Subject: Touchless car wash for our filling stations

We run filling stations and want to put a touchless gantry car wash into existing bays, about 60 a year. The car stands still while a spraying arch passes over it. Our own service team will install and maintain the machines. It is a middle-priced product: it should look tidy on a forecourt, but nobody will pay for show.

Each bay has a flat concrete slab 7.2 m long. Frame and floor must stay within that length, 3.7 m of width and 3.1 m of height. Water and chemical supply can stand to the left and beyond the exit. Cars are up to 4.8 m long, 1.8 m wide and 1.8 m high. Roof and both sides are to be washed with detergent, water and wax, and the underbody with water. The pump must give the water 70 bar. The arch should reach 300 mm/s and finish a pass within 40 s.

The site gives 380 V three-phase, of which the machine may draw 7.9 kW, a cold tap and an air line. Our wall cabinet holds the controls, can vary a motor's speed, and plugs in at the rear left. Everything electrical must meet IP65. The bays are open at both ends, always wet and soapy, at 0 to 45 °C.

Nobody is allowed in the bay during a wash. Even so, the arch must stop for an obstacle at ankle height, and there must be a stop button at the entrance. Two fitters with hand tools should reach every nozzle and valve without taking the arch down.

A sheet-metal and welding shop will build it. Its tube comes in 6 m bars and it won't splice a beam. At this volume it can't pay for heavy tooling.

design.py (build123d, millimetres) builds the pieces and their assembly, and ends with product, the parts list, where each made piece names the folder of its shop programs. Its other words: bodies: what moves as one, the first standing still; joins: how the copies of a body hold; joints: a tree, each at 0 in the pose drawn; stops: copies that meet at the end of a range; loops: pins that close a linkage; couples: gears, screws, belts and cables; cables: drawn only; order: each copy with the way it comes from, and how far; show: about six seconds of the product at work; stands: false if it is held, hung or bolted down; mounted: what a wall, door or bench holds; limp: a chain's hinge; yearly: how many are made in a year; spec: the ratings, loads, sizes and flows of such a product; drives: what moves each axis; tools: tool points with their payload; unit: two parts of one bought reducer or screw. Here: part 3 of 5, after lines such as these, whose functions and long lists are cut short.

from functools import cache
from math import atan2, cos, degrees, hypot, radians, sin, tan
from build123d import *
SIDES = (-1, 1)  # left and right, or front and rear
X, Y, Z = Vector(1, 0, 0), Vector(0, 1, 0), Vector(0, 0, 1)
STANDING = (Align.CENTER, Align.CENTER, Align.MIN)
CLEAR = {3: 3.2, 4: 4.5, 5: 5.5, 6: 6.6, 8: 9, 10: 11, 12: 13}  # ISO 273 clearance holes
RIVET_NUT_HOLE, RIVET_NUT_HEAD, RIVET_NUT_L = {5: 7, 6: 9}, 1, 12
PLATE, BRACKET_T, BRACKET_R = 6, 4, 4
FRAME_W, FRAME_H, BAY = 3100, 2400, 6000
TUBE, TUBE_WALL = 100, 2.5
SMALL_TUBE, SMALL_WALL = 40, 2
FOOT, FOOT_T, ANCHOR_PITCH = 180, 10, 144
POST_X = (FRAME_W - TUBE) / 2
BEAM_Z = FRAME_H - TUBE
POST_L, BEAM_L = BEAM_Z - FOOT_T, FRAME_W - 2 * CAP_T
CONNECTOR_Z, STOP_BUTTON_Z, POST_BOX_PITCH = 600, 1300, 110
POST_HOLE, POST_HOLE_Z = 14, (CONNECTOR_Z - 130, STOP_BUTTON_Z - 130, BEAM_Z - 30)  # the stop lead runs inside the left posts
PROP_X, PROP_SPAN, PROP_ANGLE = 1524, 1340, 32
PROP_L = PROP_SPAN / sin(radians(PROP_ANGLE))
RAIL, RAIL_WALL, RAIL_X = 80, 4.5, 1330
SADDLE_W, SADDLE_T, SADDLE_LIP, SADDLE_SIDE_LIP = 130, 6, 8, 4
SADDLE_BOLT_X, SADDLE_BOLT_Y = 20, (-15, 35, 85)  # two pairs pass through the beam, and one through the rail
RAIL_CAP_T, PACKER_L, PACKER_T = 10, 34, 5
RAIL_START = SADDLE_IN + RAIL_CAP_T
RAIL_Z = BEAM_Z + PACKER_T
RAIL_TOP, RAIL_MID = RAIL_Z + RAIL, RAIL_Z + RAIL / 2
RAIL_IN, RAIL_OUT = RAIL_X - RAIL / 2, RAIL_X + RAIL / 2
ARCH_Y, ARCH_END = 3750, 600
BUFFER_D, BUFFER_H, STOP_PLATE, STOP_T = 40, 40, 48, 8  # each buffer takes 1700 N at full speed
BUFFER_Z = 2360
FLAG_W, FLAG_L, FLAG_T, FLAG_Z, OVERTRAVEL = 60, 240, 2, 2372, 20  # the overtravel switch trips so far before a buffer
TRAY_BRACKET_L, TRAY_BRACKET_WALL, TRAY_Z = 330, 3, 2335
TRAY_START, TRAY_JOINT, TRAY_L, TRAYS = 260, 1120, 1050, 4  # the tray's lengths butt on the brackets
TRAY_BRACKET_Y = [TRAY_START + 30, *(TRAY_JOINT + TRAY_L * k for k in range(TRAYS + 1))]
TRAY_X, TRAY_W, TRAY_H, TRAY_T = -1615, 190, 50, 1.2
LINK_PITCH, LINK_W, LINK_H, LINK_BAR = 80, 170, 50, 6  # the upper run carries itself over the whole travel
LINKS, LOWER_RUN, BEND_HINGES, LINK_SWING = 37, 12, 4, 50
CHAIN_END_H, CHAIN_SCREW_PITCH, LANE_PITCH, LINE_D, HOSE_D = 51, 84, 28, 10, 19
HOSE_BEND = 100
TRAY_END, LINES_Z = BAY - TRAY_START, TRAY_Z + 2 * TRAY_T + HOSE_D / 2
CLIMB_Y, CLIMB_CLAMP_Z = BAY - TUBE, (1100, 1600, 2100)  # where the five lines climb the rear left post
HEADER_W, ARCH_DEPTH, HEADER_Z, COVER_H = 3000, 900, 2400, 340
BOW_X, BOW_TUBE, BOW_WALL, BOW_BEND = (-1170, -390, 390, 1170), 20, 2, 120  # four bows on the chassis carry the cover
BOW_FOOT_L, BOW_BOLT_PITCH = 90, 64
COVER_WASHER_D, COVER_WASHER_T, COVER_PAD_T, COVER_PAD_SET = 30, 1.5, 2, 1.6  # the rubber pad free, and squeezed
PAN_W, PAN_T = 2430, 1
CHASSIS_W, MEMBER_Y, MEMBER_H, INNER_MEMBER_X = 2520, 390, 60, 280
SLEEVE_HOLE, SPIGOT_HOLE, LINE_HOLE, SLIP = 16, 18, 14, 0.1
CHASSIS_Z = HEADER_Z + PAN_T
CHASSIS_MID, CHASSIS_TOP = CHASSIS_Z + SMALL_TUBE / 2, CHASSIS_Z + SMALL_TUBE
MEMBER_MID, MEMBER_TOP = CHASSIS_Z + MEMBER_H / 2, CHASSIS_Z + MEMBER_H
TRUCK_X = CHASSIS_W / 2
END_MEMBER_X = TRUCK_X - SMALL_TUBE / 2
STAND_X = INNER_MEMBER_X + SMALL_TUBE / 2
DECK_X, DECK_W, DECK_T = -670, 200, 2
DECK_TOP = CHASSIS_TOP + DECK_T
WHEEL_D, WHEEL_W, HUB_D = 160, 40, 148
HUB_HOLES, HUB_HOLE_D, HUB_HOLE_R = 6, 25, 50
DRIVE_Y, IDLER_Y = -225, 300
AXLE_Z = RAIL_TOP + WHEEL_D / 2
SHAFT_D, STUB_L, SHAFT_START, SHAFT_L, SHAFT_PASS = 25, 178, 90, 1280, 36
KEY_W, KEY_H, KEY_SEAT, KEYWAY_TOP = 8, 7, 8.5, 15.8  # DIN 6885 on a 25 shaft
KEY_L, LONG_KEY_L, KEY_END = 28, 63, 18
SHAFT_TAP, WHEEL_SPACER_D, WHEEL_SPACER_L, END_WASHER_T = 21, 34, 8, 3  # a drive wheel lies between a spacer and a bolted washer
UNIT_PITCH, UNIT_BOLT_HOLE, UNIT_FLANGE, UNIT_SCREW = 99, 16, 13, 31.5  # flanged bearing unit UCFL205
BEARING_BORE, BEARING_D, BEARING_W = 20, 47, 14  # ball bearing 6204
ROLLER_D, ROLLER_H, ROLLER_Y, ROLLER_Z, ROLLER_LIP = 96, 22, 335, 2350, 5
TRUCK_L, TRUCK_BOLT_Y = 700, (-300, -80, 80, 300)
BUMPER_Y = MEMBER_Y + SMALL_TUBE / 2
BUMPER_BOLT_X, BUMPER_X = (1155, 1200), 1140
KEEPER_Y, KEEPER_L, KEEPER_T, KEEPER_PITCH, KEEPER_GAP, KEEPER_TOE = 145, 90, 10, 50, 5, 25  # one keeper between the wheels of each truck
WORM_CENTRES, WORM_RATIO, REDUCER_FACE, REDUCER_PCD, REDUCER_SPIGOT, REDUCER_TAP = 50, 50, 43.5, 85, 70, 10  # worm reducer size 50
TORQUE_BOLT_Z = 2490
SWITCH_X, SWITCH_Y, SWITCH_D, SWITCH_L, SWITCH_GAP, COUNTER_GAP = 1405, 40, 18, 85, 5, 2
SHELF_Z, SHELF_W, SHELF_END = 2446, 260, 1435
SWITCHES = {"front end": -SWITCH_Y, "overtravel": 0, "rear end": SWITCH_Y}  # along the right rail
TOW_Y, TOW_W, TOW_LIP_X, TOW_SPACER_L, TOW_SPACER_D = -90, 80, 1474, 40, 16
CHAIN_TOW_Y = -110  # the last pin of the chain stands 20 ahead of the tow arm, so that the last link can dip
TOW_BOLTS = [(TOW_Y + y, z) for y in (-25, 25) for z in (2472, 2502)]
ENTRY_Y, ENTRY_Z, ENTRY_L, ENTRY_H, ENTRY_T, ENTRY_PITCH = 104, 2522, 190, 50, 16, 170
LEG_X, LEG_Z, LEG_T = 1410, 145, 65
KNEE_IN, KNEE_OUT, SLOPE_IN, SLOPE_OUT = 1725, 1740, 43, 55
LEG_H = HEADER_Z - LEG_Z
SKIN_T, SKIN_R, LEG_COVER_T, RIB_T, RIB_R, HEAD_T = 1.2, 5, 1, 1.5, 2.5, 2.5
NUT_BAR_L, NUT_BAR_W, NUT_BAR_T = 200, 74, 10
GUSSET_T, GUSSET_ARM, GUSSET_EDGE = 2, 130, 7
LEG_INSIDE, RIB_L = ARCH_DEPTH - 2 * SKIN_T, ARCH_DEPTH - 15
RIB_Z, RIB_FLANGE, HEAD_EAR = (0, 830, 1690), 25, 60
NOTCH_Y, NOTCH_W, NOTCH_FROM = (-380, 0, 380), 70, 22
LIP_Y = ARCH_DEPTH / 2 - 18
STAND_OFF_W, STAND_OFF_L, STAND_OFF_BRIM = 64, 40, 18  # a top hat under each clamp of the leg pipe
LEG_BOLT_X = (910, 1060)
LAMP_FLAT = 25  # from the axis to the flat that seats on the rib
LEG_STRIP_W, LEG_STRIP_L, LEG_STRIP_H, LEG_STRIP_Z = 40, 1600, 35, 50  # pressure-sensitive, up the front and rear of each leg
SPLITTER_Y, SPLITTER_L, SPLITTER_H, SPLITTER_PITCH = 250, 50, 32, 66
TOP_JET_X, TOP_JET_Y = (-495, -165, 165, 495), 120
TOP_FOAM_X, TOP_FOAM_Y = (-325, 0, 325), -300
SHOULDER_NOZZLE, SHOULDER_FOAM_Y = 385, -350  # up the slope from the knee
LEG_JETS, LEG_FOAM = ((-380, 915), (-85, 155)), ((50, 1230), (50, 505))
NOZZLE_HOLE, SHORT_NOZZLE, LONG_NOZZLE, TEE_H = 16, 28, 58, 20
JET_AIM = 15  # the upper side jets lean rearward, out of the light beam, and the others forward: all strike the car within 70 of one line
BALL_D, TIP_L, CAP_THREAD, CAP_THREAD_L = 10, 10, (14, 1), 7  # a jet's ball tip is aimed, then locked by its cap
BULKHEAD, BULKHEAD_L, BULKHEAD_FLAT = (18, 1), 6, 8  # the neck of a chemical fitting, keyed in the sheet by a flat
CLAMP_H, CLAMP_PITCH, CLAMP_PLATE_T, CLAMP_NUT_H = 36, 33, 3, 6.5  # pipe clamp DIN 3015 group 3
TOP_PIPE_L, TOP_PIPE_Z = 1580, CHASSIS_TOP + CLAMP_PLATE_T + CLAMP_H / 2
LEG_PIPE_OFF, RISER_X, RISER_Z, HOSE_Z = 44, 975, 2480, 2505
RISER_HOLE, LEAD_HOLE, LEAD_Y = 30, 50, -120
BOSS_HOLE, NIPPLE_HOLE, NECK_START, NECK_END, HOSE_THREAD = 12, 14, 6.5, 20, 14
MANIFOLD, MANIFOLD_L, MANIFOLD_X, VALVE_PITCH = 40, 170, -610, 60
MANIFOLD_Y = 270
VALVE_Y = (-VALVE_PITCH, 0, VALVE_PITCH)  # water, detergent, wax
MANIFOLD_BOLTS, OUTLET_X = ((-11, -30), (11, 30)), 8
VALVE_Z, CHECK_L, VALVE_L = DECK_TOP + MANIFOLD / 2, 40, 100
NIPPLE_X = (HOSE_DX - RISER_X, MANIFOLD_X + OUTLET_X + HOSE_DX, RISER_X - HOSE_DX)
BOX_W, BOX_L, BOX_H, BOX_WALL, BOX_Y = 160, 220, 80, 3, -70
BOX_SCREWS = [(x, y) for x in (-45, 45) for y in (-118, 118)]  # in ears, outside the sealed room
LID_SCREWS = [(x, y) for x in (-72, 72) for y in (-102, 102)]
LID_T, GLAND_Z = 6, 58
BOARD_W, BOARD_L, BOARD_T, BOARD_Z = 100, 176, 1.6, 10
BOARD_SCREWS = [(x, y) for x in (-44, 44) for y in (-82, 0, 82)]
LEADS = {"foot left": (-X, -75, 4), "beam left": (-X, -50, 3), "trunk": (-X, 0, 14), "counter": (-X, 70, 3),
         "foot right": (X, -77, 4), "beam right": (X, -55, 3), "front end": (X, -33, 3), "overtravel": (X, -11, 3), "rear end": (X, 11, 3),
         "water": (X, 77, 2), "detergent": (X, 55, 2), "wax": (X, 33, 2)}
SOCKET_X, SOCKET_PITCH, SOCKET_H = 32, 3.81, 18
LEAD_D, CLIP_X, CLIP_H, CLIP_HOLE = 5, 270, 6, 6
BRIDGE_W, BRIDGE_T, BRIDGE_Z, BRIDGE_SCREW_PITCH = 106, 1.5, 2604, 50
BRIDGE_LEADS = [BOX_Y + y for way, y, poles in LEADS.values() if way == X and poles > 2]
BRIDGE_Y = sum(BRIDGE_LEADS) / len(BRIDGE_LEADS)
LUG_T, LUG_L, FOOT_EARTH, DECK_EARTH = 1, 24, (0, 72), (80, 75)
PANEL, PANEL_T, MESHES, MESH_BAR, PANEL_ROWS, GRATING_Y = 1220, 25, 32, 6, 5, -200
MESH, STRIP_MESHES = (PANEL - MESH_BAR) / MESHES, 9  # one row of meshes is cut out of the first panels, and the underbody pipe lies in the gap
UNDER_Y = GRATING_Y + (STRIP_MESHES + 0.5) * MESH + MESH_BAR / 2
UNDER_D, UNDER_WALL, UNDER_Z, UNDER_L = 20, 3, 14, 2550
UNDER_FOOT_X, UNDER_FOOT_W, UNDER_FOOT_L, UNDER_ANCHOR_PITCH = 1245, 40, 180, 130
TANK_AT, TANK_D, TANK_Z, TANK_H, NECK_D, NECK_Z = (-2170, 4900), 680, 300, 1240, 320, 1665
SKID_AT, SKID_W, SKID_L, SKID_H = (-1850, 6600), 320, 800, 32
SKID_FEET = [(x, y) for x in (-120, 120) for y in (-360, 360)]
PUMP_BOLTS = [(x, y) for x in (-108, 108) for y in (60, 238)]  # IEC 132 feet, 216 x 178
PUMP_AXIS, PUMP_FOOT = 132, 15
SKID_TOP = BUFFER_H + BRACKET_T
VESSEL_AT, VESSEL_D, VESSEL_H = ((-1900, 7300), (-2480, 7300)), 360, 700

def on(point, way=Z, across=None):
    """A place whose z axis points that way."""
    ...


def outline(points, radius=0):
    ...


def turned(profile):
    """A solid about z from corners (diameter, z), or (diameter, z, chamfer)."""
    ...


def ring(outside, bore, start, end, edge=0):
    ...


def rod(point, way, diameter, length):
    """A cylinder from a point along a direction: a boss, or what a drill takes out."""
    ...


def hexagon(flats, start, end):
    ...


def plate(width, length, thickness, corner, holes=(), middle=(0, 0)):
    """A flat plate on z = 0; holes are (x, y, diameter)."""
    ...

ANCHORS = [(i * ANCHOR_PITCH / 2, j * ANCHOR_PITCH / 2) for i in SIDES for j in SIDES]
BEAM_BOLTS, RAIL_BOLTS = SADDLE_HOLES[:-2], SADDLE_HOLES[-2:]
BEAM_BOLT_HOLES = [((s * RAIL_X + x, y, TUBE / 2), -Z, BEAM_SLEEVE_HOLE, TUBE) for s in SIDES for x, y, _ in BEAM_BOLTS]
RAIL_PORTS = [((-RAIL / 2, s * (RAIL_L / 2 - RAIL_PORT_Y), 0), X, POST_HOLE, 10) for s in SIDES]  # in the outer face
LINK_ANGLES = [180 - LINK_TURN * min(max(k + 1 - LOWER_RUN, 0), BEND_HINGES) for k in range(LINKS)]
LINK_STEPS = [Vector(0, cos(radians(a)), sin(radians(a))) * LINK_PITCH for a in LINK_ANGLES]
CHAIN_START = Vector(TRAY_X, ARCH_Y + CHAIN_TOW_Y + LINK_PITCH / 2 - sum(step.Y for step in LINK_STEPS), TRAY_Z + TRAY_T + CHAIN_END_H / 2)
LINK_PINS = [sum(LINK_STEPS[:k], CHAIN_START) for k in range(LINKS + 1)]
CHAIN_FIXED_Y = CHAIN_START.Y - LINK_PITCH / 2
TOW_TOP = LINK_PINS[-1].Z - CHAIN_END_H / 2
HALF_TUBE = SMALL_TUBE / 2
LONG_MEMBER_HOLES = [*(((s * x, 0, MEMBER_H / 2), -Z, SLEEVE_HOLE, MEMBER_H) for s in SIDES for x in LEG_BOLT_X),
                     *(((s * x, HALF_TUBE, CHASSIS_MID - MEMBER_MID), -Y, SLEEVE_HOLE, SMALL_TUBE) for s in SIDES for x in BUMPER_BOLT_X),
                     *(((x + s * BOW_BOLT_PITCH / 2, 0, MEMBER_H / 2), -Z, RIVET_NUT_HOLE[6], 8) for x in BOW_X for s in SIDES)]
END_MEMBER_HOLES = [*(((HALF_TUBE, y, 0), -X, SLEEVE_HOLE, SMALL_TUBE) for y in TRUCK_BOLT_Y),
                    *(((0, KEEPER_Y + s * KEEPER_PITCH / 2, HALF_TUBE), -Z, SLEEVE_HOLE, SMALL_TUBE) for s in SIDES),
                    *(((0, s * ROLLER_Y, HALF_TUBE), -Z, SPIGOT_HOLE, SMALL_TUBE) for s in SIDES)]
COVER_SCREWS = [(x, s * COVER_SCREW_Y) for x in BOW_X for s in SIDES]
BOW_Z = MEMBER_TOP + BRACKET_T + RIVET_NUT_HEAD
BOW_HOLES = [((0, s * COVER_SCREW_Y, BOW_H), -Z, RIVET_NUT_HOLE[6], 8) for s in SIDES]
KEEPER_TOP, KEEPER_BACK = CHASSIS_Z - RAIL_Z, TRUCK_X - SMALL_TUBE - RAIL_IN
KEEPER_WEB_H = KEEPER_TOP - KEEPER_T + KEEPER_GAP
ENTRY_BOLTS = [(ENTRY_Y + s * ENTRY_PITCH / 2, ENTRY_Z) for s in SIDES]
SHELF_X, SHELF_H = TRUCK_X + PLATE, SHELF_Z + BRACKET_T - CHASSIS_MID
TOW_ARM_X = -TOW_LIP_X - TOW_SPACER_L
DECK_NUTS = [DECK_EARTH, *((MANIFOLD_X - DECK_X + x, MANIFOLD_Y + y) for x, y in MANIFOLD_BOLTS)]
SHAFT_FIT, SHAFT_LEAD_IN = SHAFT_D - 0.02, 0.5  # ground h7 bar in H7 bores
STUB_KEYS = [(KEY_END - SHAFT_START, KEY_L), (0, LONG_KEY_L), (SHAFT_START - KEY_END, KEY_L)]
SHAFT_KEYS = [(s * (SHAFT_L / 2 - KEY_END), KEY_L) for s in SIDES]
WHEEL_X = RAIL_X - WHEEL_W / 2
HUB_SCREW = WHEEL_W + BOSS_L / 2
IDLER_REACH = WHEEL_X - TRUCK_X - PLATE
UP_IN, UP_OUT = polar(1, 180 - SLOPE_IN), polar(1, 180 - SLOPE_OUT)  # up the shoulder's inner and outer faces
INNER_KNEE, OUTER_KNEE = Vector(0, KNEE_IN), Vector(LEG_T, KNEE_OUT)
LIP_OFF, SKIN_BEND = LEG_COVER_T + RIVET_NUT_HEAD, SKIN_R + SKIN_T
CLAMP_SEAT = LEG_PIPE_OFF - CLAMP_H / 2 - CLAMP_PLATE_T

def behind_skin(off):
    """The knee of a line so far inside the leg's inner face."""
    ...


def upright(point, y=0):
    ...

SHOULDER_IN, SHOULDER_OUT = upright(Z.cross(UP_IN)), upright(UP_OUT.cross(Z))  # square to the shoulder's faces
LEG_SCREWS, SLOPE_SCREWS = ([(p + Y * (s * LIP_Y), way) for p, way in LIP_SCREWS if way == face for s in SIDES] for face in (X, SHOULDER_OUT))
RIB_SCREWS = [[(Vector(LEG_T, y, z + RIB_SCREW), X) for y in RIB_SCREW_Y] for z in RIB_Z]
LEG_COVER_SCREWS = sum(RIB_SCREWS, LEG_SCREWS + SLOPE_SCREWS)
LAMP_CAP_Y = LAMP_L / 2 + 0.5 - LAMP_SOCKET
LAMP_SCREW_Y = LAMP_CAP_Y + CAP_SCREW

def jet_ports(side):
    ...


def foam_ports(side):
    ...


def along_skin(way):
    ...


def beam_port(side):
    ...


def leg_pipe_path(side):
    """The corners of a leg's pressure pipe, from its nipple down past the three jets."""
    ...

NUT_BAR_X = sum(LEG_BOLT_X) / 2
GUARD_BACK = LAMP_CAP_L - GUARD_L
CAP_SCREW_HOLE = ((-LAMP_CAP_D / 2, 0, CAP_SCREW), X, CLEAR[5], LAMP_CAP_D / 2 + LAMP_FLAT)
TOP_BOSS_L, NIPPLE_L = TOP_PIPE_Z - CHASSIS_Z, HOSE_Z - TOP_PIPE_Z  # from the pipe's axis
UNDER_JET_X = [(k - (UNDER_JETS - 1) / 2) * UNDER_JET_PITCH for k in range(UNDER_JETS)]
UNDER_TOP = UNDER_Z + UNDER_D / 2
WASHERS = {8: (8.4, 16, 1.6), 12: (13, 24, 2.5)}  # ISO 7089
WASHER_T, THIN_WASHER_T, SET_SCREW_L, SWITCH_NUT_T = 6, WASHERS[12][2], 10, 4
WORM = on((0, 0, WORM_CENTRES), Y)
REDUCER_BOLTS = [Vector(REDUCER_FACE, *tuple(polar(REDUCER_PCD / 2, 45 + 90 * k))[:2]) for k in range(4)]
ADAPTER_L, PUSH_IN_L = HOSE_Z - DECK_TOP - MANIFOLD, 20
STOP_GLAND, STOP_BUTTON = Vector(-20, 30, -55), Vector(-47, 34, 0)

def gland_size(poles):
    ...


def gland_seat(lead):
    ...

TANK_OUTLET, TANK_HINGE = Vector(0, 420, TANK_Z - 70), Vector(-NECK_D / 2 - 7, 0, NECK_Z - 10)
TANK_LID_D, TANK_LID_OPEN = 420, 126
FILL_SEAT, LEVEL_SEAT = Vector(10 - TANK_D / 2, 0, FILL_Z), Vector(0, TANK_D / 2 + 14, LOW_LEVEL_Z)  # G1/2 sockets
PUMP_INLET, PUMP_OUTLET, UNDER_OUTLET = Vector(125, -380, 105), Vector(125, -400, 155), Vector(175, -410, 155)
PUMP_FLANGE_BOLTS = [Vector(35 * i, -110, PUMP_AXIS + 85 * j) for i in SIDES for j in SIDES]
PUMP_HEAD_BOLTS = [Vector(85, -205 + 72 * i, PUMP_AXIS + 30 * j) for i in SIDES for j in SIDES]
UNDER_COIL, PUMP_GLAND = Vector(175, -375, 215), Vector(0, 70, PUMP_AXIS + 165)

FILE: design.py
@cache
def make_tank_lid():
    with BuildPart() as part:
        with Locations((TANK_LID_D / 2 + 10, 0, 0)):
            add(turned([(0, 60), (TANK_LID_D / 2, 50), (TANK_LID_D, 20), (TANK_LID_D, 0), (TANK_LID_D - 3, 0), (TANK_LID_D - 3, 19), (TANK_LID_D / 2, 48.5), (0, 58.5)]))
        add(rod((0, -25, 0), Y, 12, 50))
        Box(16, 30, 4, align=(Align.MIN, Align.CENTER, Align.MIN))
    return part.part


@cache
def make_tank_stand():
    with BuildPart() as leg:
        with BuildSketch(Plane.YZ):
            for s in SIDES:
                add(outline([(s * y, z) for y, z in ((70, 0), (88, 0), (42, 132), (88, TANK_Z - 10), (70, TANK_Z - 10), (24, 132))]))
        extrude(amount=7, both=True)
    with BuildPart() as part:
        add([ring(TANK_D + 10, TANK_D - 40, TANK_Z - 20, TANK_Z), ring(TANK_D + 10, TANK_D - 40, 125, 140)])
        with PolarLocations(TANK_D / 2 - 14, 4, 22):
            add(leg.part)
    return part.part


@cache
def make_chemical_vessel():
    with BuildPart() as part:
        with Locations((0, 0, 60)):
            Cylinder(VESSEL_D / 2, VESSEL_H - 100, align=STANDING)
        fillet(part.edges().filter_by(GeomType.CIRCLE), 90)
        add([ring(VESSEL_D - 60, VESSEL_D - 66, 0, 110), rod((0, 0, VESSEL_H), -Z, 24, 50), rod((-60, 0, VESSEL_H - 10), -Z, 50, 40)])
        with Locations((0, 0, VESSEL_H - 45)), PolarLocations(65, 3, -60, 180):  # air coupling, gauge and safety valve
            Cylinder(7, 50, align=STANDING)
        add(rod((55, 0, VESSEL_H + 20), X, 50, 20))
    return part.part


@cache
def make_pump_motor():
    with BuildPart() as part:
        with Locations(on((0, 0, PUMP_AXIS), Y)):
            add(turned([(0, -110), (210, -110), (210, -90), (160, -90), (190, -45), (250, -45), (250, -25), (220, -25), (220, 290), (250, 290), (250, 380, 20), (0, 380)]))
            with Locations((0, 0, 135)), PolarLocations(116, 28):
                Box(18, 4, 290)
        with Locations((0, 149, 0)):
            Box(250, 220, PUMP_FOOT, align=STANDING)
            Box(130, 200, 50, align=STANDING)
            with Locations((0, 0, PUMP_AXIS + 95)):
                Box(120, 120, 100, align=STANDING)
        add(rod(PUMP_GLAND, Y, 28, 25))
        for x, y in PUMP_BOLTS:
            add([rod((x, y, 0), Z, CLEAR[10], PUMP_FOOT), rod((x, y, PUMP_FOOT), Z, 32, 50)], mode=Mode.SUBTRACT)
        add([rod(point, Y, 8, 20) for point in PUMP_FLANGE_BOLTS], mode=Mode.SUBTRACT)
    return part.part


@cache
def make_pump_crankcase():
    with BuildPart() as part:
        with Locations(on((0, -110, PUMP_AXIS), -Y)):
            add([plate(170, 140, 190, 30), ring(210, 0, 0, 10)])
        add([*(rod(p, -Y, CLEAR[8], 10) for p in PUMP_FLANGE_BOLTS), *(rod(p, -X, 8, 25) for p in PUMP_HEAD_BOLTS)], mode=Mode.SUBTRACT)
        add(rod((0, -205, PUMP_AXIS), Z, 30, 90))  # oil cap
    return part.part


@cache
def make_pump_head():
    """With its six valve plugs, inlet strainer, unloader, gauge and underbody valve."""
    with BuildPart() as part:
        with Locations((125, -205, PUMP_AXIS)):
            Box(80, 170, 90)
            with GridLocations(0, 50, 1, 3), Locations(Location(), on((0, 0, 0), X)):
                add(hexagon(30, 0, 55))
        add([rod(PUMP_INLET, Y, 36, 95), rod(PUMP_INLET + Y * 40, -Z, 44, 75), rod(PUMP_OUTLET, Y, 30, 115), rod(UNDER_OUTLET, Y, 28, 55), rod(UNDER_OUTLET + Y * 35, -X, 20, 50),
             rod(UNDER_COIL, -Z, 24, 60), rod(PUMP_OUTLET + Y * 80, Z, 34, 120), rod(PUMP_OUTLET + Y * 30, Z, 12, 70),
             rod(PUMP_OUTLET + Vector(0, 18, 95), Y, 63, 25)])
        add([rod(p, X, CLEAR[8], 80) for p in PUMP_HEAD_BOLTS], mode=Mode.SUBTRACT)
    return part.part


# ---------------------------------------------------------------- where each copy goes, in the order of assembly

PLACES, BODIES, JOINS, ORDER = {}, {"frame": []}, [], []


class Stage:
    """A list of assembly steps: the site itself, or a group that is built aside."""

    def __init__(self, name=None, body="frame", origin=Location()):
        self.name, self.body, self.origin, self.steps = name, body, origin, [] if name else ORDER

    def copy(self, piece, place, body=None):
        PLACES.setdefault(piece, []).append(self.origin * place)
        BODIES.setdefault(body or self.body, []).append(name := f"{piece}-{len(PLACES[piece])}")
        return name

    def direction(self, way):
        return [round(v, 6) for v in (Location((0, 0, 0), self.origin.orientation) * Pos(way)).position]

    def put(self, names, way, travel=200, **how):
        self.steps.append({"put": names, **(how or {"from": self.direction(way), "travel": travel})})
        return names

    def fit(self, piece, places, way=None, travel=200, body=None, **how):
        """Puts copies in from one way, or each along its own z axis."""
        names, steps = [self.copy(piece, place, body) for place in places], {}
        for name, place in zip(names, places):
            steps.setdefault(tuple(round(v, 6) for v in way or Plane(place).z_dir), []).append(name)
        for direction, together in steps.items():
            self.put(together, Vector(direction), travel, **how)
        return names

    def take(self, group, way=Z, travel=400, **how):
        self.steps.append({"group": group.name, "steps": group.steps})
        self.put(["@" + group.name], way, travel, **how)

    def bolt(self, d, length, heads, way, grip):
        """Hexagon bolts whose heads face that way, with lock nuts behind the grip."""
        self.fit(f"Bolt M{d}x{length}", [on(p, way) for p in heads], travel=length + 2)
        self.fit(f"Lock nut M{d}", [on(Vector(p) - way * grip, -way) for p in heads], travel=length - grip + 2)


def join(first, second, how):
    """Joins copies pair by pair, or all of them to one."""
    JOINS.extend([a, b, how] for a, b in zip(first, second * len(first) if len(second) == 1 else second))


SIDE_NAME, END_NAME = {-1: "left", 1: "right"}, {-1: "front", 1: "rear"}
ENDS = {-1: Location(), 1: Pos(0, BAY, 0) * Rot(0, 0, 180)}  # y points into the bay
ARCH = Pos(0, ARCH_Y, 0)
site, aloft = Stage(), Stage(body="arch", origin=ARCH)

# Portals, MAG welded on site
for end in SIDES:
    portal = Stage(f"{END_NAME[end]} portal", origin=ENDS[end])
    beam = portal.fit("Cross beam", [Pos(0, 0, BEAM_Z + TUBE / 2)])
    join(portal.fit("Beam sleeve", [Pos(x, y, BEAM_Z) for (x, y, _), *_ in BEAM_BOLT_HOLES]), beam, "weld")
    join(portal.fit("Beam cap", [on((s * BEAM_L / 2, 0, BEAM_Z + TUBE / 2), X * s) for s in SIDES]), beam, "weld")
    posts = portal.fit("Post", [Pos(s * POST_X, 0, FOOT_T + POST_L / 2) * Rot(0, 0, 90 + 90 * end) for s in SIDES], -Z)
    join(posts, beam, "weld")
    join(portal.fit("Foot plate", [Pos(s * POST_X, 0, 0) * Rot(0, 0, 90 + 90 * end) for s in SIDES], -Z), posts, "weld")
    prop = Pos(-PROP_X, (TUBE + PROP_SPAN) / 2, PROP_L / 2 * cos(radians(PROP_ANGLE))) * Rot(PROP_ANGLE, 0, 0)
    join(portal.fit("Prop", [prop], Y), posts[:1], "weld")
    site.take(portal, Z, 2500)
join(site.fit("Line bracket", [Pos(TRAY_X, CLIMB_Y, z) for z in CLIMB_CLAMP_Z], -Y, 30), ["Post-4"], "weld")

# Rails with their saddles, stops and flags; the left one carries the tray.
# Each rail is laid on the beams by its saddle tops. The saddles come from below, are welded under the lips and round the packers, and bolted to 40 N m.
# A jack holds each rail's middle 6 above its ends until the feet are anchored, so that it lies level under its own weight
STOP_Y = ARCH_END - BUMPER_Y - STOP_T - BUFFER_H
FLAG_Y = BAY / 2 - ARCH_END - OVERTRAVEL + FLAG_L / 2
TRAY_EDGES = [TRAY_START, *TRAY_BRACKET_Y[1:], TRAY_END]

for side in SIDES:
    track = Stage(f"{SIDE_NAME[side]} rail", origin=Pos(0, BAY / 2, 0))
    rail = track.fit("Rail", [Pos(side * RAIL_X, 0, RAIL_MID) * Rot(0, 0, 90 + 90 * side)])
    seats = [ENDS[end] * Pos(-end * side * RAIL_X, 0, BEAM_Z) for end in SIDES]
    ends = [track.origin.inverse() * seat for seat in seats]
    join(track.fit("Rail sleeve", [end * Pos(x, y, PACKER_T) for end in ends for x, y, _ in RAIL_BOLTS]), rail, "weld")
    caps = track.fit("Rail cap", [end * on((0, RAIL_START, TUBE / 2), -Y) for end in ends])
    packers = track.fit("Rail packer", [end * Pos(0, SADDLE_BOLT_Y[-1], 0) for end in ends], -Z)
    join(caps + packers, rail, "weld")
    join(tops := track.fit("Saddle top", [end * Pos(0, 0, TUBE) for end in ends]), caps, "weld")
    stops = [on((side * (RAIL_IN - STOP_PLATE / 2), end * (BAY / 2 - STOP_Y), BUFFER_Z), Y * end) for end in SIDES]
    join(track.fit("Stop plate", stops, -X * side), rail, "weld")
    if side > 0:
        join(track.fit("Flag", [Pos(RAIL_OUT + FLAG_W / 2, end * FLAG_Y, FLAG_Z) for end in SIDES], X), rail, "weld")
    else:
        brackets = track.fit("Tray bracket", [Pos(-RAIL_OUT - TRAY_BRACKET_L / 2, y - BAY / 2, TRAY_Z - HALF_TUBE) for y in TRAY_BRACKET_Y], -X)
        join(brackets, rail, "weld")
        for k, piece in enumerate(["Front tray", *["Tray"] * TRAYS, "Rear tray"]):
            join(brackets[k:k + 2], track.fit(piece, [Pos(TRAY_X, (TRAY_EDGES[k] + TRAY_EDGES[k + 1] - BAY) / 2, TRAY_Z)]), "weld")
        join(track.fit("Line guide", [Pos(TRAY_X, TRAY_END - BAY / 2, TRAY_Z + TRAY_T)]), ["Rear tray-1"], "weld")
    site.take(track)
    join(saddles := site.fit("Saddle", seats, -Z), tops, "weld")
    join(saddles, packers, "weld")
    site.bolt(10, 130, [(seat * Pos(x, y, TUBE + SADDLE_T)).position for seat in seats for x, y, _ in BEAM_BOLTS], Z, TUBE + 2 * SADDLE_T)
    site.bolt(10, 110, [(seat * Pos(x, y, PACKER_T + RAIL)).position for seat in seats for x, y, _ in RAIL_BOLTS], Z, RAIL + PACKER_T + SADDLE_T)
    site.fit("Buffer", [track.origin * stop * Rot(180, 0, 0) for stop in stops], travel=30)
    site.fit("Lock nut M8", [track.origin * stop * Pos(0, 0, STOP_T) for stop in stops], travel=30)
LEAD_PORTS = [Vector(-RAIL_X, BAY / 2, RAIL_MID) + point for point, *_ in RAIL_PORTS]
join(site.fit("Rail grommet", [on(point, -X) for point in LEAD_PORTS], travel=20), ["Rail-1"], "snap")
site.fit("Anchor", [ENDS[end] * Pos(s * POST_X + x, y, FOOT_T) for end in SIDES for s in SIDES for x, y in ANCHORS], travel=100)

# Header chassis, welded in a jig
header = Stage("header", "arch", ARCH)
members = header.fit("Long member", [Pos(0, s * MEMBER_Y, MEMBER_MID) for s in SIDES])
inner_members = header.fit("Inner member", [Pos(s * INNER_MEMBER_X, 0, CHASSIS_MID) for s in SIDES])
end_members = header.fit("End member", [Pos(s * END_MEMBER_X, 0, CHASSIS_MID) for s in SIDES])
for member in inner_members + end_members:
    join(members, [member], "weld")
for pair, offset, height, holes in ((members, Y * MEMBER_Y, MEMBER_MID, LONG_MEMBER_HOLES), (end_members, X * END_MEMBER_X, CHASSIS_MID, END_MEMBER_HOLES)):
    for s, member in zip(SIDES, pair):
        for piece, length in (("Sleeve", SMALL_TUBE), ("Long sleeve", MEMBER_H)):
            sleeves = [on(offset * s + Z * height + point + way * length, -way) for point, way, *size in holes if size == [SLEEVE_HOLE, length]]
            join(header.fit(piece, sleeves, travel=length + 10), [member], "weld")
join(header.fit("Bearing stand", [on((s * (STAND_X + PLATE / 2) - PLATE / 2, DRIVE_Y, AXLE_Z), X) for s in SIDES], Z), inner_members, "weld")
join(header.fit("Clamp plate", [Pos(s * INNER_MEMBER_X, TOP_JET_Y, CHASSIS_TOP) for s in SIDES]), inner_members, "weld")
join(header.fit("Torque lug", [on((REDUCER_FACE + PLATE, -MEMBER_Y, MEMBER_TOP), X)], Z), members[:1], "weld")
join(members + inner_members, header.fit("Floor pan", [Pos(0, 0, HEADER_Z)], -Z), "weld")
deck = Stage("deck", "arch", ARCH * Pos(DECK_X, 0, CHASSIS_TOP))
join(members, deck.fit("Deck", [Location()]), "weld")
join(deck.fit("Clinch nut", [on((x, y, 0), -Z) for x, y in DECK_NUTS]), ["Deck-1"], "press")
header.take(deck)
for s, member in zip(SIDES, members):
    join(header.fit("Tube plug", [on((e * TRUCK_X, s * MEMBER_Y, MEMBER_MID), X * e) for e in SIDES], travel=30), [member], "press")
    join(header.fit("Bow rivet nut", [Pos(x + e * BOW_BOLT_PITCH / 2, s * MEMBER_Y, MEMBER_TOP) for x in BOW_X for e in SIDES], travel=30), [member], "stake")

# Gearmotor with its stub shaft and couplings
AXLE = ARCH * Pos(0, DRIVE_Y, AXLE_Z)
SET_SCREW_Z = KEY_SEAT + KEY_H + SET_SCREW_L
drive = Stage("gearmotor", "axle", AXLE)
drive.put([drive.copy("Reducer housing", Location(), "arch"), drive.copy("Motor frame", WORM, "arch"), drive.copy("Motor stator", WORM, "arch"),
           drive.copy("Motor rotor", WORM, "rotor"), drive.copy("Worm wheel", on((0, 0, 0), X, Z))], Z)
drive.fit("Torque arm", [on((REDUCER_FACE, 0, 0), X)], body="arch")
drive.fit("Washer M8", [on(p + X * PLATE, X) for p in REDUCER_BOLTS], body="arch")
drive.fit("Bolt M8x16", [on(p + X * (PLATE + WASHERS[8][2]), X) for p in REDUCER_BOLTS], body="arch")
stub = Stage("stub shaft", "axle", AXLE)
stub.fit("Stub shaft", [Location()])
stub.fit("Long key", [Pos(0, 0, KEY_SEAT)])
stub.fit("Key", [Pos(x, 0, KEY_SEAT) for x, _ in STUB_KEYS[::2]])
drive.take(stub, X)
drive.fit("Coupling", [on((s * SHAFT_START, 0, 0), X * s, Z) for s in SIDES])
header.take(drive)
header.bolt(10, 35, [(REDUCER_FACE, -MEMBER_Y, TORQUE_BOLT_Z)], -X, 2 * PLATE)

LIMITS = {lead: Vector(SWITCH_X, y, FLAG_Z + FLAG_T + SWITCH_GAP) for lead, y in SWITCHES.items()}
COUNTER = Vector(COUNTER_GAP - WHEEL_X, IDLER_Y - HUB_HOLE_R, AXLE_Z)


def fit_switch(stage, face, way, near, wall):
    """An inductive switch, held by a nut on each side of a wall."""
    stage.fit("Proximity switch", [on(face, way)], travel=100)
    stage.fit("Switch nut", [on(face + way * near, -way), on(face + way * (near + wall), way)], travel=80)


def fit_jets(stage, piece, length, jets):
    """Each jet is its seat, its tip and the way along y that this leans."""
    stage.fit(piece, [seat for seat, *_ in jets], travel=30)
    for seat, tip, lean in jets:
        ball = Plane(seat).offset(length - TIP_L)
        aim = ball.z_dir * cos(radians(JET_AIM)) + Y * (lean * sin(radians(JET_AIM)))
        capped = Stage(f"capped tip {len(PLACES.get('Nozzle cap', ())) + 1}", "arch", stage.origin)
        capped.fit("Nozzle cap", [ball.location])
        capped.fit(tip, [on(ball.origin, aim, ball.x_dir)], -aim, 30)
        stage.take(capped, ball.z_dir, 30)


def fit_foam(stage, piece, holders, seats, sheet):
    """Each fitting is locked in the sheet by a nut of its own, and stays when its nozzle is taken out."""
    for holder, seat in zip(holders, seats):
        stage.fit(holder, [seat])
    stage.fit("Bulkhead nut", [seat * Pos(0, 0, -sheet) * Rot(180, 0, 0) for seat in seats], travel=30)
    stage.fit(piece, [seat * Pos(0, 0, -BULKHEAD_L) * Rot(180, 0, 0) for seat in seats], travel=30)


def close_clamps(stage, clamps, pipe):
    join(stage.fit("Clamp half", clamps), pipe, "clamp")
    stage.fit("Clamp screw", [clamp * Pos(0, s * CLAMP_PITCH / 2, CLAMP_H / 2 - CLAMP_NUT_H - 0.5) for clamp in clamps for s in SIDES])


# Chemical nozzles in the pan, and the grommets of their line
for side, member in zip(SIDES, inner_members):
    join(header.fit("Small grommet", [on((side * INNER_MEMBER_X + s * HALF_TUBE, TOP_FOAM_Y, CHASSIS_MID), X * s) for s in SIDES], travel=20), [member], "snap")
fit_foam(header, "Short foam nozzle", ["Chemical tee"] * len(TOP_FOAM_X), [Pos(x, TOP_FOAM_Y, CHASSIS_Z) for x in TOP_FOAM_X], PAN_T)

# Trucks, shafts, wheels and side rollers
for side in SIDES:
    hand, out = SIDE_NAME[side], X * side

    def axle_point(x, y=DRIVE_Y, z=0):
        return Vector(side * x, y, AXLE_Z + z)

    for end in SIDES:
        body, top = f"{END_NAME[end]} {hand} roller", Vector(side * END_MEMBER_X, end * ROLLER_Y, CHASSIS_TOP)
        seat = Vector(top.X, top.Y, ROLLER_Z + ROLLER_LIP)
        roller = Stage(body, "arch", ARCH)
        wheel = roller.fit("Side roller", [Pos(seat - Z * ROLLER_LIP)], body=body)
        join(roller.put([roller.copy("Outer ring", Pos(seat), body), roller.copy("Inner ring", Pos(seat))], -Z)[:1], wheel, "press")
        join(roller.fit("Circlip", [on(seat, -Z)], body=body), wheel, "snap")
        roller.fit("Roller pin", [on(top - Z * SMALL_TUBE, -Z)], Z)
        header.take(roller, -Z)
        header.fit("Thick washer", [Pos(top), on(seat, -Z)])
        header.bolt(12, 120, [top + Z * WASHER_T], Z, top.Z - seat.Z + 2 * WASHER_T)

    shaft = Stage(f"{hand} shaft", "axle", ARCH)
    shaft.fit("Half shaft", [Pos(axle_point(SHAFT_START + SHAFT_L / 2)) * Rot(0, 0, 90 - 90 * side)])
    shaft.fit("Truck plate", [on(axle_point(TRUCK_X + PLATE / 2, 0) - X * (PLATE / 2), X)], out, body="arch")
    for x, way in ((STAND_X + PLATE, -out), (SHELF_X, out)):
        shaft.put([shaft.copy("Bearing housing", on(axle_point(x), out), "arch"), shaft.copy("Bearing insert", on(axle_point(x), out, Z))], way, 300)
    shaft.fit("Wheel spacer", [on(axle_point(WHEEL_X - WHEEL_SPACER_L), out)])
    shaft.fit("Key", [Pos(axle_point(SHAFT_START + SHAFT_L / 2 + x, z=KEY_SEAT)) for x, _ in SHAFT_KEYS])
    if side < 0:
        shaft.body = "arch"
        fit_switch(shaft, COUNTER, X, IDLER_REACH - COUNTER_GAP, PLATE)
    header.take(shaft, path=[list(out * 222), list(Z * 400)])
    for x in (STAND_X + PLATE, SHELF_X):
        ears = [axle_point(x + UNIT_FLANGE, DRIVE_Y + s * UNIT_PITCH / 2) for s in SIDES]
        header.fit("Washer M12", [on(p, out) for p in ears], travel=30)
        header.bolt(12, 40, [p + out * THIN_WASHER_T for p in ears], out, THIN_WASHER_T + UNIT_FLANGE + PLATE)
        header.fit("Set screw", [Pos(axle_point(x + UNIT_SCREW, z=SHAFT_FIT / 2 + SET_SCREW_L))], body="axle")
    bracket = header.fit("Tow bracket" if side < 0 else "Switch bracket", [Pos(side * SHELF_X, 0, CHASSIS_MID)], out)
    if side < 0:
        join(header.fit("Clinch nut", [on((BRACKET_T - TOW_LIP_X, y, z), X) for y, z in TOW_BOLTS], travel=30), bracket, "press")
    for y in TRUCK_BOLT_Y:
        extra = BRACKET_T if abs(y) < SHELF_W / 2 else 0
        header.bolt(10, 65, [(side * (SHELF_X + extra), y, CHASSIS_MID)], out, SMALL_TUBE + PLATE + extra)

    header.put([header.copy(piece, on(axle_point(WHEEL_X), out, Z), "axle") for piece in ("Drive hub", "Tread")], out)
    header.fit("End washer", [on(axle_point(SHAFT_START + SHAFT_L), out)], body="axle")
    header.fit("Bolt M10x20", [on(axle_point(SHAFT_START + SHAFT_L + END_WASHER_T), out)], body="axle")
    header.fit("Set screw", [Pos(axle_point(x, z=SET_SCREW_Z)) for x in (SHAFT_START - KEY_END, SHAFT_START + KEY_END, WHEEL_X + HUB_SCREW)], body="axle")

    body = f"{hand} idler"
    idler = Stage(body, body, ARCH * on(axle_point(WHEEL_X, IDLER_Y), out))
    hub = idler.put([idler.copy(piece, Location()) for piece in ("Idler hub", "Tread")], Z)[:1]
    for z, way in ((0, -Z), (WHEEL_W - BEARING_W, Z)):
        join(idler.put([idler.copy("Outer ring", Pos(0, 0, z)), idler.copy("Inner ring", Pos(0, 0, z), "arch")], way)[:1], hub, "press")
        if not z:
            idler.fit("Idler spacer", [Pos(0, 0, BEARING_W)], body="arch")
    idler.fit("Idler pin", [Pos(0, 0, -IDLER_REACH)], -Z, body="arch")
    header.take(idler, out)
    header.fit("Thick washer", [on(axle_point(TRUCK_X, IDLER_Y), -out), on(axle_point(WHEEL_X + WHEEL_W, IDLER_Y), out)], travel=30)
    header.bolt(12, 120, [axle_point(TRUCK_X - WASHER_T, IDLER_Y)], -out, WHEEL_X + WHEEL_W - TRUCK_X + 2 * WASHER_T)

# Limit switches over the flags
for face in LIMITS.values():
    fit_switch(header, face, Z, SHELF_Z - face.Z, BRACKET_T)

# Top pipe, TIG welded, with its nozzles
top_pipe = Stage("top pipe", "arch", ARCH * Pos(0, TOP_JET_Y, TOP_PIPE_Z))
pipe = top_pipe.fit("Top pipe", [Location()])
join(top_pipe.fit("Top boss", [on((x, 0, 0), -Z) for x in TOP_JET_X]) + top_pipe.fit("Hose nipple", [Pos(x, 0, 0) for x in NIPPLE_X])
     + top_pipe.fit("Pipe plug", [on((s * TOP_PIPE_L / 2, 0, 0), X * s) for s in SIDES]), pipe, "weld")
CLAMPS = [Vector(s * INNER_MEMBER_X, TOP_JET_Y, TOP_PIPE_Z) for s in SIDES]
header.fit("Clamp half", [on(p, -Z) for p in CLAMPS], Z)
header.take(top_pipe)
close_clamps(header, [Pos(p) for p in CLAMPS], pipe)
fit_jets(header, "Short jet nozzle", SHORT_NOZZLE, [(on((x, TOP_JET_Y, HEADER_Z), -Z), "Narrow jet tip", -1) for x in TOP_JET_X])
join(header.fit("Grommet", [Pos(s * RISER_X, LEAD_Y, CHASSIS_Z) for s in SIDES]), ["Floor pan-1"], "snap")

# Manifold and valves
MANIFOLD_AT = Vector(MANIFOLD_X, MANIFOLD_Y, VALVE_Z)
OUTLETS = [Vector(OUTLET_X, y, MANIFOLD / 2) for y in VALVE_Y]
valves = Stage("valve block", "arch", ARCH * Pos(MANIFOLD_AT))
valves.fit("Manifold", [Location()])
valves.fit("Gallery plug", [on((0, MANIFOLD_L / 2, 0), Y)])
valves.fit("Hose adapter", [Pos(OUTLETS[0])])
valves.fit("Push-in fitting", [Pos(p) for p in OUTLETS[1:]])
for y in VALVE_Y:
    valves.put([valves.copy(piece, on((-MANIFOLD / 2, y, 0), -X)) for piece in ("Check valve", "Union nut")], -X)
valves.fit("Solenoid valve", [on((-MANIFOLD / 2 - CHECK_L, y, 0), -X, Z) for y in VALVE_Y])
header.take(valves)
header.fit("Manifold screw", [Pos(MANIFOLD_AT + Vector(x, y, MANIFOLD / 2)) for x, y in MANIFOLD_BOLTS])

# Junction box with the board
BOX_AT = Vector(DECK_X, BOX_Y, DECK_TOP)
SOCKETS = {lead: way * SOCKET_X + Vector(0, y, BOARD_Z + BOARD_T) for lead, (way, y, _) in LEADS.items()}
box, board = (Stage(name, "arch", ARCH * Pos(BOX_AT)) for name in ("junction box", "board"))
box.fit("Junction box", [Location()])
board.fit("Board", [Pos(0, 0, BOARD_Z)])
for lead, (way, _, poles) in LEADS.items():
    box.fit(f"Gland M{gland_size(poles)}", [on(gland_seat(lead), way)])
    join(board.fit(f"Socket {poles}P", [Pos(SOCKETS[lead])]), ["Board-1"], "solder")
box.take(board)
box.fit("Board screw", [Pos(x, y, BOARD_Z + BOARD_T) for x, y in BOARD_SCREWS])
header.take(box)
header.fit("Tapping screw", [Pos(BOX_AT + Vector(x, y, BOX_WALL)) for x, y in BOX_SCREWS])
header.fit("Junction lid", [Pos(BOX_AT + Z * BOX_H)])
header.fit("Lid screw", [Pos(BOX_AT + Vector(x, y, BOX_H + LID_T)) for x, y in LID_SCREWS])
bridge = header.fit("Cable bridge", [Pos(0, BRIDGE_Y, CHASSIS_MID)], travel=300)
header.fit("Tapping screw", [on((e * (STAND_X + BRIDGE_T), BRIDGE_Y + s * BRIDGE_SCREW_PITCH / 2, CHASSIS_MID), X * e) for e in SIDES for s in SIDES], travel=30)
join(header.fit("Cable clip", [Pos(s * CLIP_X, y, BRIDGE_Z) for s in SIDES for y in BRIDGE_LEADS]), bridge, "snap")
DECK_LUG = Vector(DECK_X, 0, DECK_TOP) + Vector(DECK_EARTH)
header.fit("Earth lug", [Pos(DECK_LUG)])
header.fit("Bolt M6x10", [Pos(DECK_LUG + Z * LUG_T)])

# The header gets its bumper plates and goes on to the rails, and the keepers lock it there
for side in SIDES:
    for end in SIDES:
        header.fit("Bumper plate", [on((side * RAIL_IN, end * (BUMPER_Y + STOP_T / 2), RAIL_Z), -Y * side, X * side)], -Z)
        header.bolt(10, 65, [(side * x, end * (BUMPER_Y + STOP_T), CHASSIS_MID) for x in BUMPER_BOLT_X], Y * end, SMALL_TUBE + STOP_T)
site.take(header, Z, 600)
for side in SIDES:
    keeper = Stage(f"{SIDE_NAME[side]} keeper", "arch", ARCH * Pos(side * RAIL_IN, KEEPER_Y, RAIL_Z) * Rot(0, 0, 90 - 90 * side))
    web = keeper.fit("Keeper web", [on((-KEEPER_GAP - KEEPER_T, 0, KEEPER_WEB_H / 2 - KEEPER_GAP), X)])
    join(keeper.fit("Keeper flange", [Pos(0, 0, KEEPER_TOP - KEEPER_T)]) + keeper.fit("Keeper toe", [Pos(0, 0, -KEEPER_GAP - KEEPER_T)], -Z), web, "weld")
    site.take(keeper, -Z, 200)
    aloft.bolt(10, 65, [(side * END_MEMBER_X, KEEPER_Y + s * KEEPER_PITCH / 2, CHASSIS_Z - KEEPER_T) for s in SIDES], -Z, SMALL_TUBE + KEEPER_T)

# Legs, all of 304: ribs, lips, stands, gussets and the head's ears are spot welded, and only the seam at the knee is TIG welded, pickled and dressed
LEGS = {side: Pos(side * LEG_X, 0, LEG_Z) * Rot(0, 0, 90 - 90 * side) for side in SIDES}
for side in SIDES:
    hand = SIDE_NAME[side].capitalize()
    leg, riser, lamp, head, foot = (Stage(f"{SIDE_NAME[side]} {name}", "arch", ARCH * LEGS[side]) for name in ("leg", "leg pipe", "lamp", "leg head", "foot rib"))
    skin = leg.fit(f"{hand} leg tray", [Location()])
    clamps = [on((SKIN_T + LEG_PIPE_OFF, y, z - STAND_OFF_L / 2), X, Z) for y, z in zip((side * LEG_JETS[0][0], 0), RIB_Z[1:])]
    ribs = foot.fit("Foot rib", [Location()])
    join(foot.fit("Weld nut", [Pos(LEG_T / 2, s * LAMP_SCREW_Y, RIB_T) for s in SIDES], travel=30), ribs, "weld")
    leg.take(foot, -Z)
    for clamp, z in zip(clamps, RIB_Z[1:]):
        stand = leg.fit("Clamp stand", [clamp * Pos(0, 0, -LEG_PIPE_OFF)])
        join(leg.fit("Clamp plate", [clamp * Pos(0, 0, CLAMP_SEAT - LEG_PIPE_OFF)]) + skin, stand, "weld")
        ribs = ribs + leg.fit("Leg rib", [Pos(0, 0, z)], X)
    lips = leg.fit("Lip angle", [Pos(0, 0, KNEE_IN / 2) * Rot(90 - 90 * s, 0, 0) for s in SIDES], X)
    gussets = leg.fit("Knee gusset", [on((0, s * (LEG_INSIDE - GUSSET_T) / 2, 0), -Y) for s in SIDES], Z)
    shoulder = leg.fit(f"{hand} shoulder", [Location()], upright(UP_IN))
    join(ribs + lips + gussets + shoulder, skin, "weld")
    top = head.fit("Leg head", [Location()])
    join(head.fit("Nut bar", [on((NUT_BAR_X - LEG_X, s * MEMBER_Y, LEG_H - HEAD_T - NUT_BAR_T), Z, X * s) for s in SIDES], -Z), top, "weld")
    leg.take(head)
    join(gussets + top, shoulder, "weld")
    for piece, holders, screws in (("Lip rivet nut", lips + shoulder, (LEG_SCREWS[::2], LEG_SCREWS[1::2], SLOPE_SCREWS)), ("Rib rivet nut", ribs, RIB_SCREWS)):
        for holder, spots in zip(holders, screws):
            join(leg.fit(piece, [on(p - way * LIP_OFF, way) for p, way in spots], travel=30), [holder], "stake")

    first, *_, before, last = leg_pipe_path(side)
    pipe = riser.fit(f"{hand} leg pipe", [Location()])
    join(riser.fit("Leg boss", [on(p - way * (SKIN_T + LEG_PIPE_OFF), way) for p, way in jet_ports(side)])
         + riser.fit("Pipe nipple", [Pos(first)]) + riser.fit("Pipe plug", [on(last, last - before)]), pipe, "weld")
    point, way = beam_port(side)
    leg.fit("Beam sensor", [on(point - way * SKIN_T, way)], X)
    leg.fit("Sensor nut", [on(point, way)], travel=40)
    leg.fit("Clamp half", [clamp * Rot(180, 0, 0) for clamp in clamps], X)
    leg.take(riser, X, 700)
    close_clamps(leg, clamps, pipe)
    seats = [on(p, way, along_skin(way)) for p, way in jet_ports(side)]
    fit_jets(leg, "Long jet nozzle", LONG_NOZZLE, list(zip(seats, ("Narrow jet tip", "Wide jet tip", "Wide jet tip"), (-side, side, -side))))
    seats = [on(p - way * SKIN_T, -way, along_skin(way)) for p, way in foam_ports(side)]
    fit_foam(leg, "Long foam nozzle", ("Chemical tee", "Chemical tee", "Chemical elbow"), seats, SKIN_T)
    leg.fit("Splitter", [Pos(LEG_T / 2, -side * SPLITTER_Y, RIB_T)], travel=40)
    leg.fit("Tapping screw", [Pos(LEG_T / 2, -side * SPLITTER_Y + s * SPLITTER_PITCH / 2, RIB_T + 3) for s in SIDES], travel=30)
    lamp_axis = Vector(LEG_T / 2, 0, -LAMP_FLAT)
    caps = [on(lamp_axis + Y * (s * LAMP_CAP_Y), Y * s, Z) for s in SIDES]
    lamp.fit("Lamp tube", [on(lamp_axis, Y)])
    lamp.fit("Lamp cap", caps)
    lamp.fit("Guard sensor", [cap * Pos(0, 0, GUARD_BACK) for cap in caps])
    leg.take(lamp, -Z)
    leg.fit("Lamp screw", [cap * on(CAP_SCREW_HOLE[0], -X) for cap in caps], travel=62)
    join(leg.fit("Cover seal", [Pos(0, s * LIP_Y, 0) for s in SIDES], X), lips, "glue")
    join(leg.fit("Leg strip", [on((LEG_T / 2, s * ARCH_DEPTH / 2, LEG_STRIP_Z + LEG_STRIP_L / 2), Y * s, X * s) for s in SIDES]), skin, "glue")
    site.take(leg, path=[[0, 0, -85], [-side * 400, 0, 0], [0, -1200, 0], [0, 0, 2800]])
    aloft.fit("Bolt M10x80", [Pos(side * x, s * MEMBER_Y, MEMBER_TOP) for x in LEG_BOLT_X for s in SIDES])
    hung = Stage(body="arch", origin=leg.origin)  # the cover goes on and comes off with the leg in place
    hung.fit("Leg cover", [Location()], path=[[side * 10, 0, 0], [side * 95, 0, -135], [side * 700, 0, 0]])
    hung.fit("Leg cover screw", [on(p, way) for p, way in LEG_COVER_SCREWS], travel=30)

# Corner and feed hoses, cable entry, tow arm and drag chain
HOSE_STARTS = (Vector(-RISER_X, 0, HOSE_Z), MANIFOLD_AT + OUTLETS[0] + Z * ADAPTER_L, Vector(RISER_X, 0, HOSE_Z))
for piece, start, x in zip(("Corner hose", "Feed hose", "Corner hose"), HOSE_STARTS, NIPPLE_X):
    nipple = Vector(x, TOP_JET_Y, HOSE_Z)
    aloft.fit(piece, [on((start + nipple) / 2, Z, nipple - start)])
aloft.fit("Entry clamp", [on((BRACKET_T - TOW_LIP_X, ENTRY_Y, ENTRY_Z), X)], Z)
aloft.bolt(6, 30, [(-TOW_LIP_X, y, z) for y, z in ENTRY_BOLTS], -X, BRACKET_T + ENTRY_T)
aloft.fit("Tow spacer", [on((-TOW_LIP_X, y, z), -X) for y, z in TOW_BOLTS])
aloft.fit("Tow arm", [Pos(TOW_ARM_X, TOW_Y, TOW_TOP)], -X)
aloft.fit("Bolt M6x55", [on((TOW_ARM_X - BRACKET_T, y, z), -X) for y, z in TOW_BOLTS])
LINK_BODIES = ["frame", *(f"chain link {k}" for k in range(1, LINKS - 1)), "arch"]
for k, body in enumerate(LINK_BODIES):  # each link's cheeks spring open over the pins of the one before
    site.fit("Chain link" if 0 < k < LINKS - 1 else "Chain end", [Pos(LINK_PINS[k]) * Rot(LINK_ANGLES[k], 0, 0)], body=body, in_place="opened")
for stage, y, z, sheet, end in ((site, CHAIN_FIXED_Y, TRAY_Z + TRAY_T, TRAY_T, "Chain end-1"), (aloft, CHAIN_TOW_Y, TOW_TOP, BRACKET_T, "Chain end-2")):
    stage.bolt(6, 20, [(TRAY_X + s * CHAIN_SCREW_PITCH / 2, y, z - sheet) for s in SIDES], -Z, sheet + LINK_BAR + (CHAIN_END_H - LINK_H) / 2)
    join(stage.fit("Cable clamp", [Pos(TRAY_X, y, z + CHAIN_END_H / 2)], Y, 100), [end], "press")
site.fit("Entry clamp", [Pos(TRAY_X, CLIMB_Y, z + BRACKET_T) for z in CLIMB_CLAMP_Z], -X, 250)
site.bolt(6, 30, [(TRAY_X + s * ENTRY_PITCH / 2, CLIMB_Y, z) for z in CLIMB_CLAMP_Z for s in SIDES], -Z, BRACKET_T + ENTRY_T)

# The cover goes on last and comes off first. It lies on four bows, and is screwed to them from above through sealing washers.
for k, x in enumerate(BOW_X, 1):
    bow = Stage(f"bow {k}", "arch", ARCH * Pos(x, 0, BOW_Z))
    tube = bow.fit("Cover bow", [Location()])
    join(bow.fit("Bow foot", [Pos(0, s * MEMBER_Y, -BRACKET_T) for s in SIDES], -Z), tube, "weld")
    join(bow.fit("Flush rivet nut", [Pos(point) for point, *_ in BOW_HOLES], travel=30), tube, "stake")
    site.take(bow)
aloft.fit("Bolt M6x16", [Pos(x + e * BOW_BOLT_PITCH / 2, s * MEMBER_Y, BOW_Z) for x in BOW_X for s in SIDES for e in SIDES], travel=30)
aloft.fit("Header cover", [Pos(0, 0, CHASSIS_Z)], travel=400)
for piece, z in (("Cover pad", 0), ("Cover washer", COVER_PAD_SET), ("Cover screw", COVER_PAD_SET + COVER_WASHER_T)):
    aloft.fit(piece, [Pos(x, y, CHASSIS_Z + COVER_H + z) for x, y in COVER_SCREWS], travel=30)

# Base connector, earth lug and stop button on the left posts
CONNECTOR_AT, STOP_AT = (Vector(-POST_X, y + TUBE / 2 + RIVET_NUT_HEAD, z) for y, z in ((BAY, CONNECTOR_Z), (0, STOP_BUTTON_Z)))
for point, post in ((CONNECTOR_AT, "Post-4"), (STOP_AT, "Post-1")):
    join(site.fit("Rivet nut", [on(point + Vector(0, -RIVET_NUT_HEAD, s * POST_BOX_PITCH / 2), Y) for s in SIDES]), [post], "stake")
    join(site.fit("Post grommet", [on((point.X, point.Y - RIVET_NUT_HEAD, z), Y) for z in POST_HOLE_Z], travel=20), [post], "snap")
site.fit("Base connector", [Pos(CONNECTOR_AT)], Y)
site.put([site.copy("Stop station", Pos(STOP_AT)), site.copy("Stop button", on(STOP_AT + STOP_BUTTON, -X))], Y)
FOOT_LUG = Vector(-POST_X, BAY, FOOT_T) + Vector(FOOT_EARTH)
site.fit("Earth lug", [on(FOOT_LUG, Z, Y)], travel=30)
site.fit("Bolt M6x10", [Pos(FOOT_LUG + Z * LUG_T)], travel=30)
site.fit("Box screw", [on(p + Vector(0, 4, s * POST_BOX_PITCH / 2), Y) for p in (CONNECTOR_AT, STOP_AT) for s in SIDES])

# Grating, underbody pipe, tank, vessels and pump set
GRATINGS = [("Grating strip", STRIP_MESHES, GRATING_Y), ("Short grating", MESHES - STRIP_MESHES - 1, GRATING_Y + (STRIP_MESHES + 1) * MESH),
            *(("Grating", MESHES, GRATING_Y + row * PANEL) for row in range(1, PANEL_ROWS))]
for piece, rows, start in GRATINGS:
    for side in SIDES:
        site.fit(piece, [Pos(side * PANEL / 2, start + (rows * MESH + MESH_BAR) / 2, 0)], travel=40)
under = Stage("underbody pipe", origin=Pos(0, UNDER_Y, 0))
pipe = under.fit("Underbody pipe", [Pos(0, 0, UNDER_Z)])
UNDER_END = UNDER_L / 2 + NIPPLE_L - NECK_END + 4
join(under.fit("Hose nipple", [on((s * (UNDER_END - NIPPLE_L), 0, UNDER_Z), X * s) for s in SIDES])
     + under.fit("Pipe foot", [Pos(s * UNDER_FOOT_X, 0, 0) for s in SIDES]), pipe, "weld")
under.fit("Underbody nozzle", [Pos(x, 0, UNDER_TOP) for x in UNDER_JET_X], travel=30)
under.fit("Flushing cap", [on((UNDER_END, 0, UNDER_Z), X)], travel=40)
under.fit("Hose end", [on((-UNDER_END, 0, UNDER_Z), -X)], travel=40)
site.take(under, Z, 100)
site.fit("Pipe anchor", [Pos(s * UNDER_FOOT_X, UNDER_Y + e * UNDER_ANCHOR_PITCH / 2, BRACKET_T) for s in SIDES for e in SIDES], travel=100)
site.put([site.copy("Tank stand", Pos(TANK_AT)), site.copy("Water tank", Pos(TANK_AT)),
          site.copy("Tank lid", Pos(TANK_AT) * Pos(TANK_HINGE) * Rot(0, -TANK_LID_OPEN, 0))], -X, 1000)
site.fit("Float valve", [Pos(TANK_AT) * on(FILL_SEAT, X, Z)], path=[[TANK_D / 2 - 40, 0, 0], [0, 0, 900]])
site.fit("Level switch", [Pos(TANK_AT) * on(LEVEL_SEAT, Y)], travel=120)
site.fit("Chemical vessel", [Pos(p) for p in VESSEL_AT], Y, 1000)
PUMP_AT = Vector(*SKID_AT, SKID_TOP)
pump = Stage("pump set", origin=Pos(PUMP_AT))
pump.fit("Pump skid", [Location()])
pump.fit("Rubber foot", [on((x, y, -BRACKET_T), -Z) for x, y in SKID_FEET])
pump.fit("Lock nut M8", [Pos(p) for p in SKID_FEET])
pump.fit("Pump motor", [Location()])
pump.bolt(10, 35, [(x, y, -BRACKET_T) for x, y in PUMP_BOLTS], -Z, BRACKET_T + PUMP_FOOT)
pump.fit("Pump crankcase", [Location()], -Y)
pump.fit("Bolt M8x25", [on(p - Y * 10, -Y) for p in PUMP_FLANGE_BOLTS])
pump.fit("Pump head", [Location()], X)
pump.fit("Head screw", [on(p + X * 80, X) for p in PUMP_HEAD_BOLTS])
site.take(pump, Z, 2500)


# ---------------------------------------------------------------- ways of cables and hoses

def laid(body, d, corners):
    """Points and directions along corners, bent at a little over three diameters, a pressure hose at a little over its least radius; on the arch, y runs from its middle."""
    corners = [Vector(p) + Y * (ARCH_Y if body == "arch" else 0) for p in corners]
    ways = [(b - a).normalized() for a, b in zip(corners, corners[1:])]
    points, radius = [(corners[0], ways[0])], HOSE_BEND if d == HOSE_D else 3.3 * d
    for corner, into, out in zip(corners[1:], ways, ways[1:]):
        back = max(radius * tan(radians(into.get_angle(out) / 2)), d)
        points += [(corner - into * back, into), (corner + out * back, out)]
    return [[body, list(point), list(way)] for point, way in (*points, (corners[-1], ways[-1]))]


def cable(d, finish, body, corners):
    return {"d": d, "finish": finish, "through": laid(body, d, corners)}


def chained(lane, d, finish, floor, aboard):
    """From the floor through the clamps on the rear left post, over the guide, along the tray, through the chain, and aslant down to the entry clamp.
    Points of floor that have no x lie in the line's lane."""
    across = X * (LANE_PITCH * (2 - lane))
    x, y, top = TRAY_X + across.X, ENTRY_Y - across.X, LINK_PINS[-1].Z
    links = [[body, list(pin + step / 2 + across), list(step / LINK_PITCH)] for body, pin, step in zip(LINK_BODIES, LINK_PINS, LINK_STEPS)]
    fixed = [*(p if len(tuple(p)) == 3 else (x, *p) for p in floor), (x, CLIMB_Y, LINES_Z), (x, CHAIN_START.Y + 400, LINES_Z),
             CHAIN_START + across + Y * 100, CHAIN_START + across + Y * 50]
    moving = [(x, CHAIN_TOW_Y + 10, top), (x, CHAIN_TOW_Y + 76 - across.X / 2, top), (x, y, ENTRY_Z), (-1190, y, ENTRY_Z), *aboard]
    return {"d": d, "finish": finish, "through": laid("frame", d, fixed) + links + laid("arch", d, moving)}


def from_box(lead, reach):
    """From a plug on the board out through its gland, so far from the middle of the box."""
    way, y, _ = LEADS[lead]
    plug = BOX_AT + SOCKETS[lead]
    return [plug + Z * (SOCKET_H - 6), Vector(plug.X, plug.Y, LEAD_Z), BOX_AT + way * reach + Vector(0, y, GLAND_Z)]


def in_leg(side, x, y, z):
    return Vector(side * (LEG_X + x), y, LEG_Z + z)


def in_shoulder(side, off, y, up=None):
    """So far off the shoulder's inner skin and up from the knee; without up, under the leg's head."""
    knee = upright(INNER_KNEE) - SHOULDER_IN * off
    point = knee + upright(UP_IN) * ((RISER_X - LEG_X - knee.X) / UP_IN.X if up is None else up)
    return in_leg(side, point.X, y, point.Z)


def at_knee(side, off, y):
    return in_leg(side, off, y, behind_skin(off).Y)


def chemical_line(side):
    run, (y, upper), (_, lower) = SKIN_T + TEE_H, *LEG_FOAM
    notch = (LEG_T / 2, NOTCH_W / 2 - 5)  # where it passes the ribs, beside the pipe's clamp
    return [in_shoulder(side, run, LEAD_Y + 14), *(in_shoulder(side, run, SHOULDER_FOAM_Y, SHOULDER_NOZZLE - 70 * s) for s in SIDES),
            in_shoulder(side, 24, notch[1], 70), at_knee(side, *notch), in_leg(side, *notch, RIB_Z[2] - 100),
            *(in_leg(side, run, y, upper - 80 * s) for s in SIDES), *(in_leg(side, *notch, RIB_Z[1] - 50 * s) for s in SIDES),
            in_leg(side, run, y, lower + 80), in_leg(side, run, y, lower + 6)]


LEAD_Z, OVER_Z = DECK_TOP + GLAND_Z, BRIDGE_Z + CLIP_H
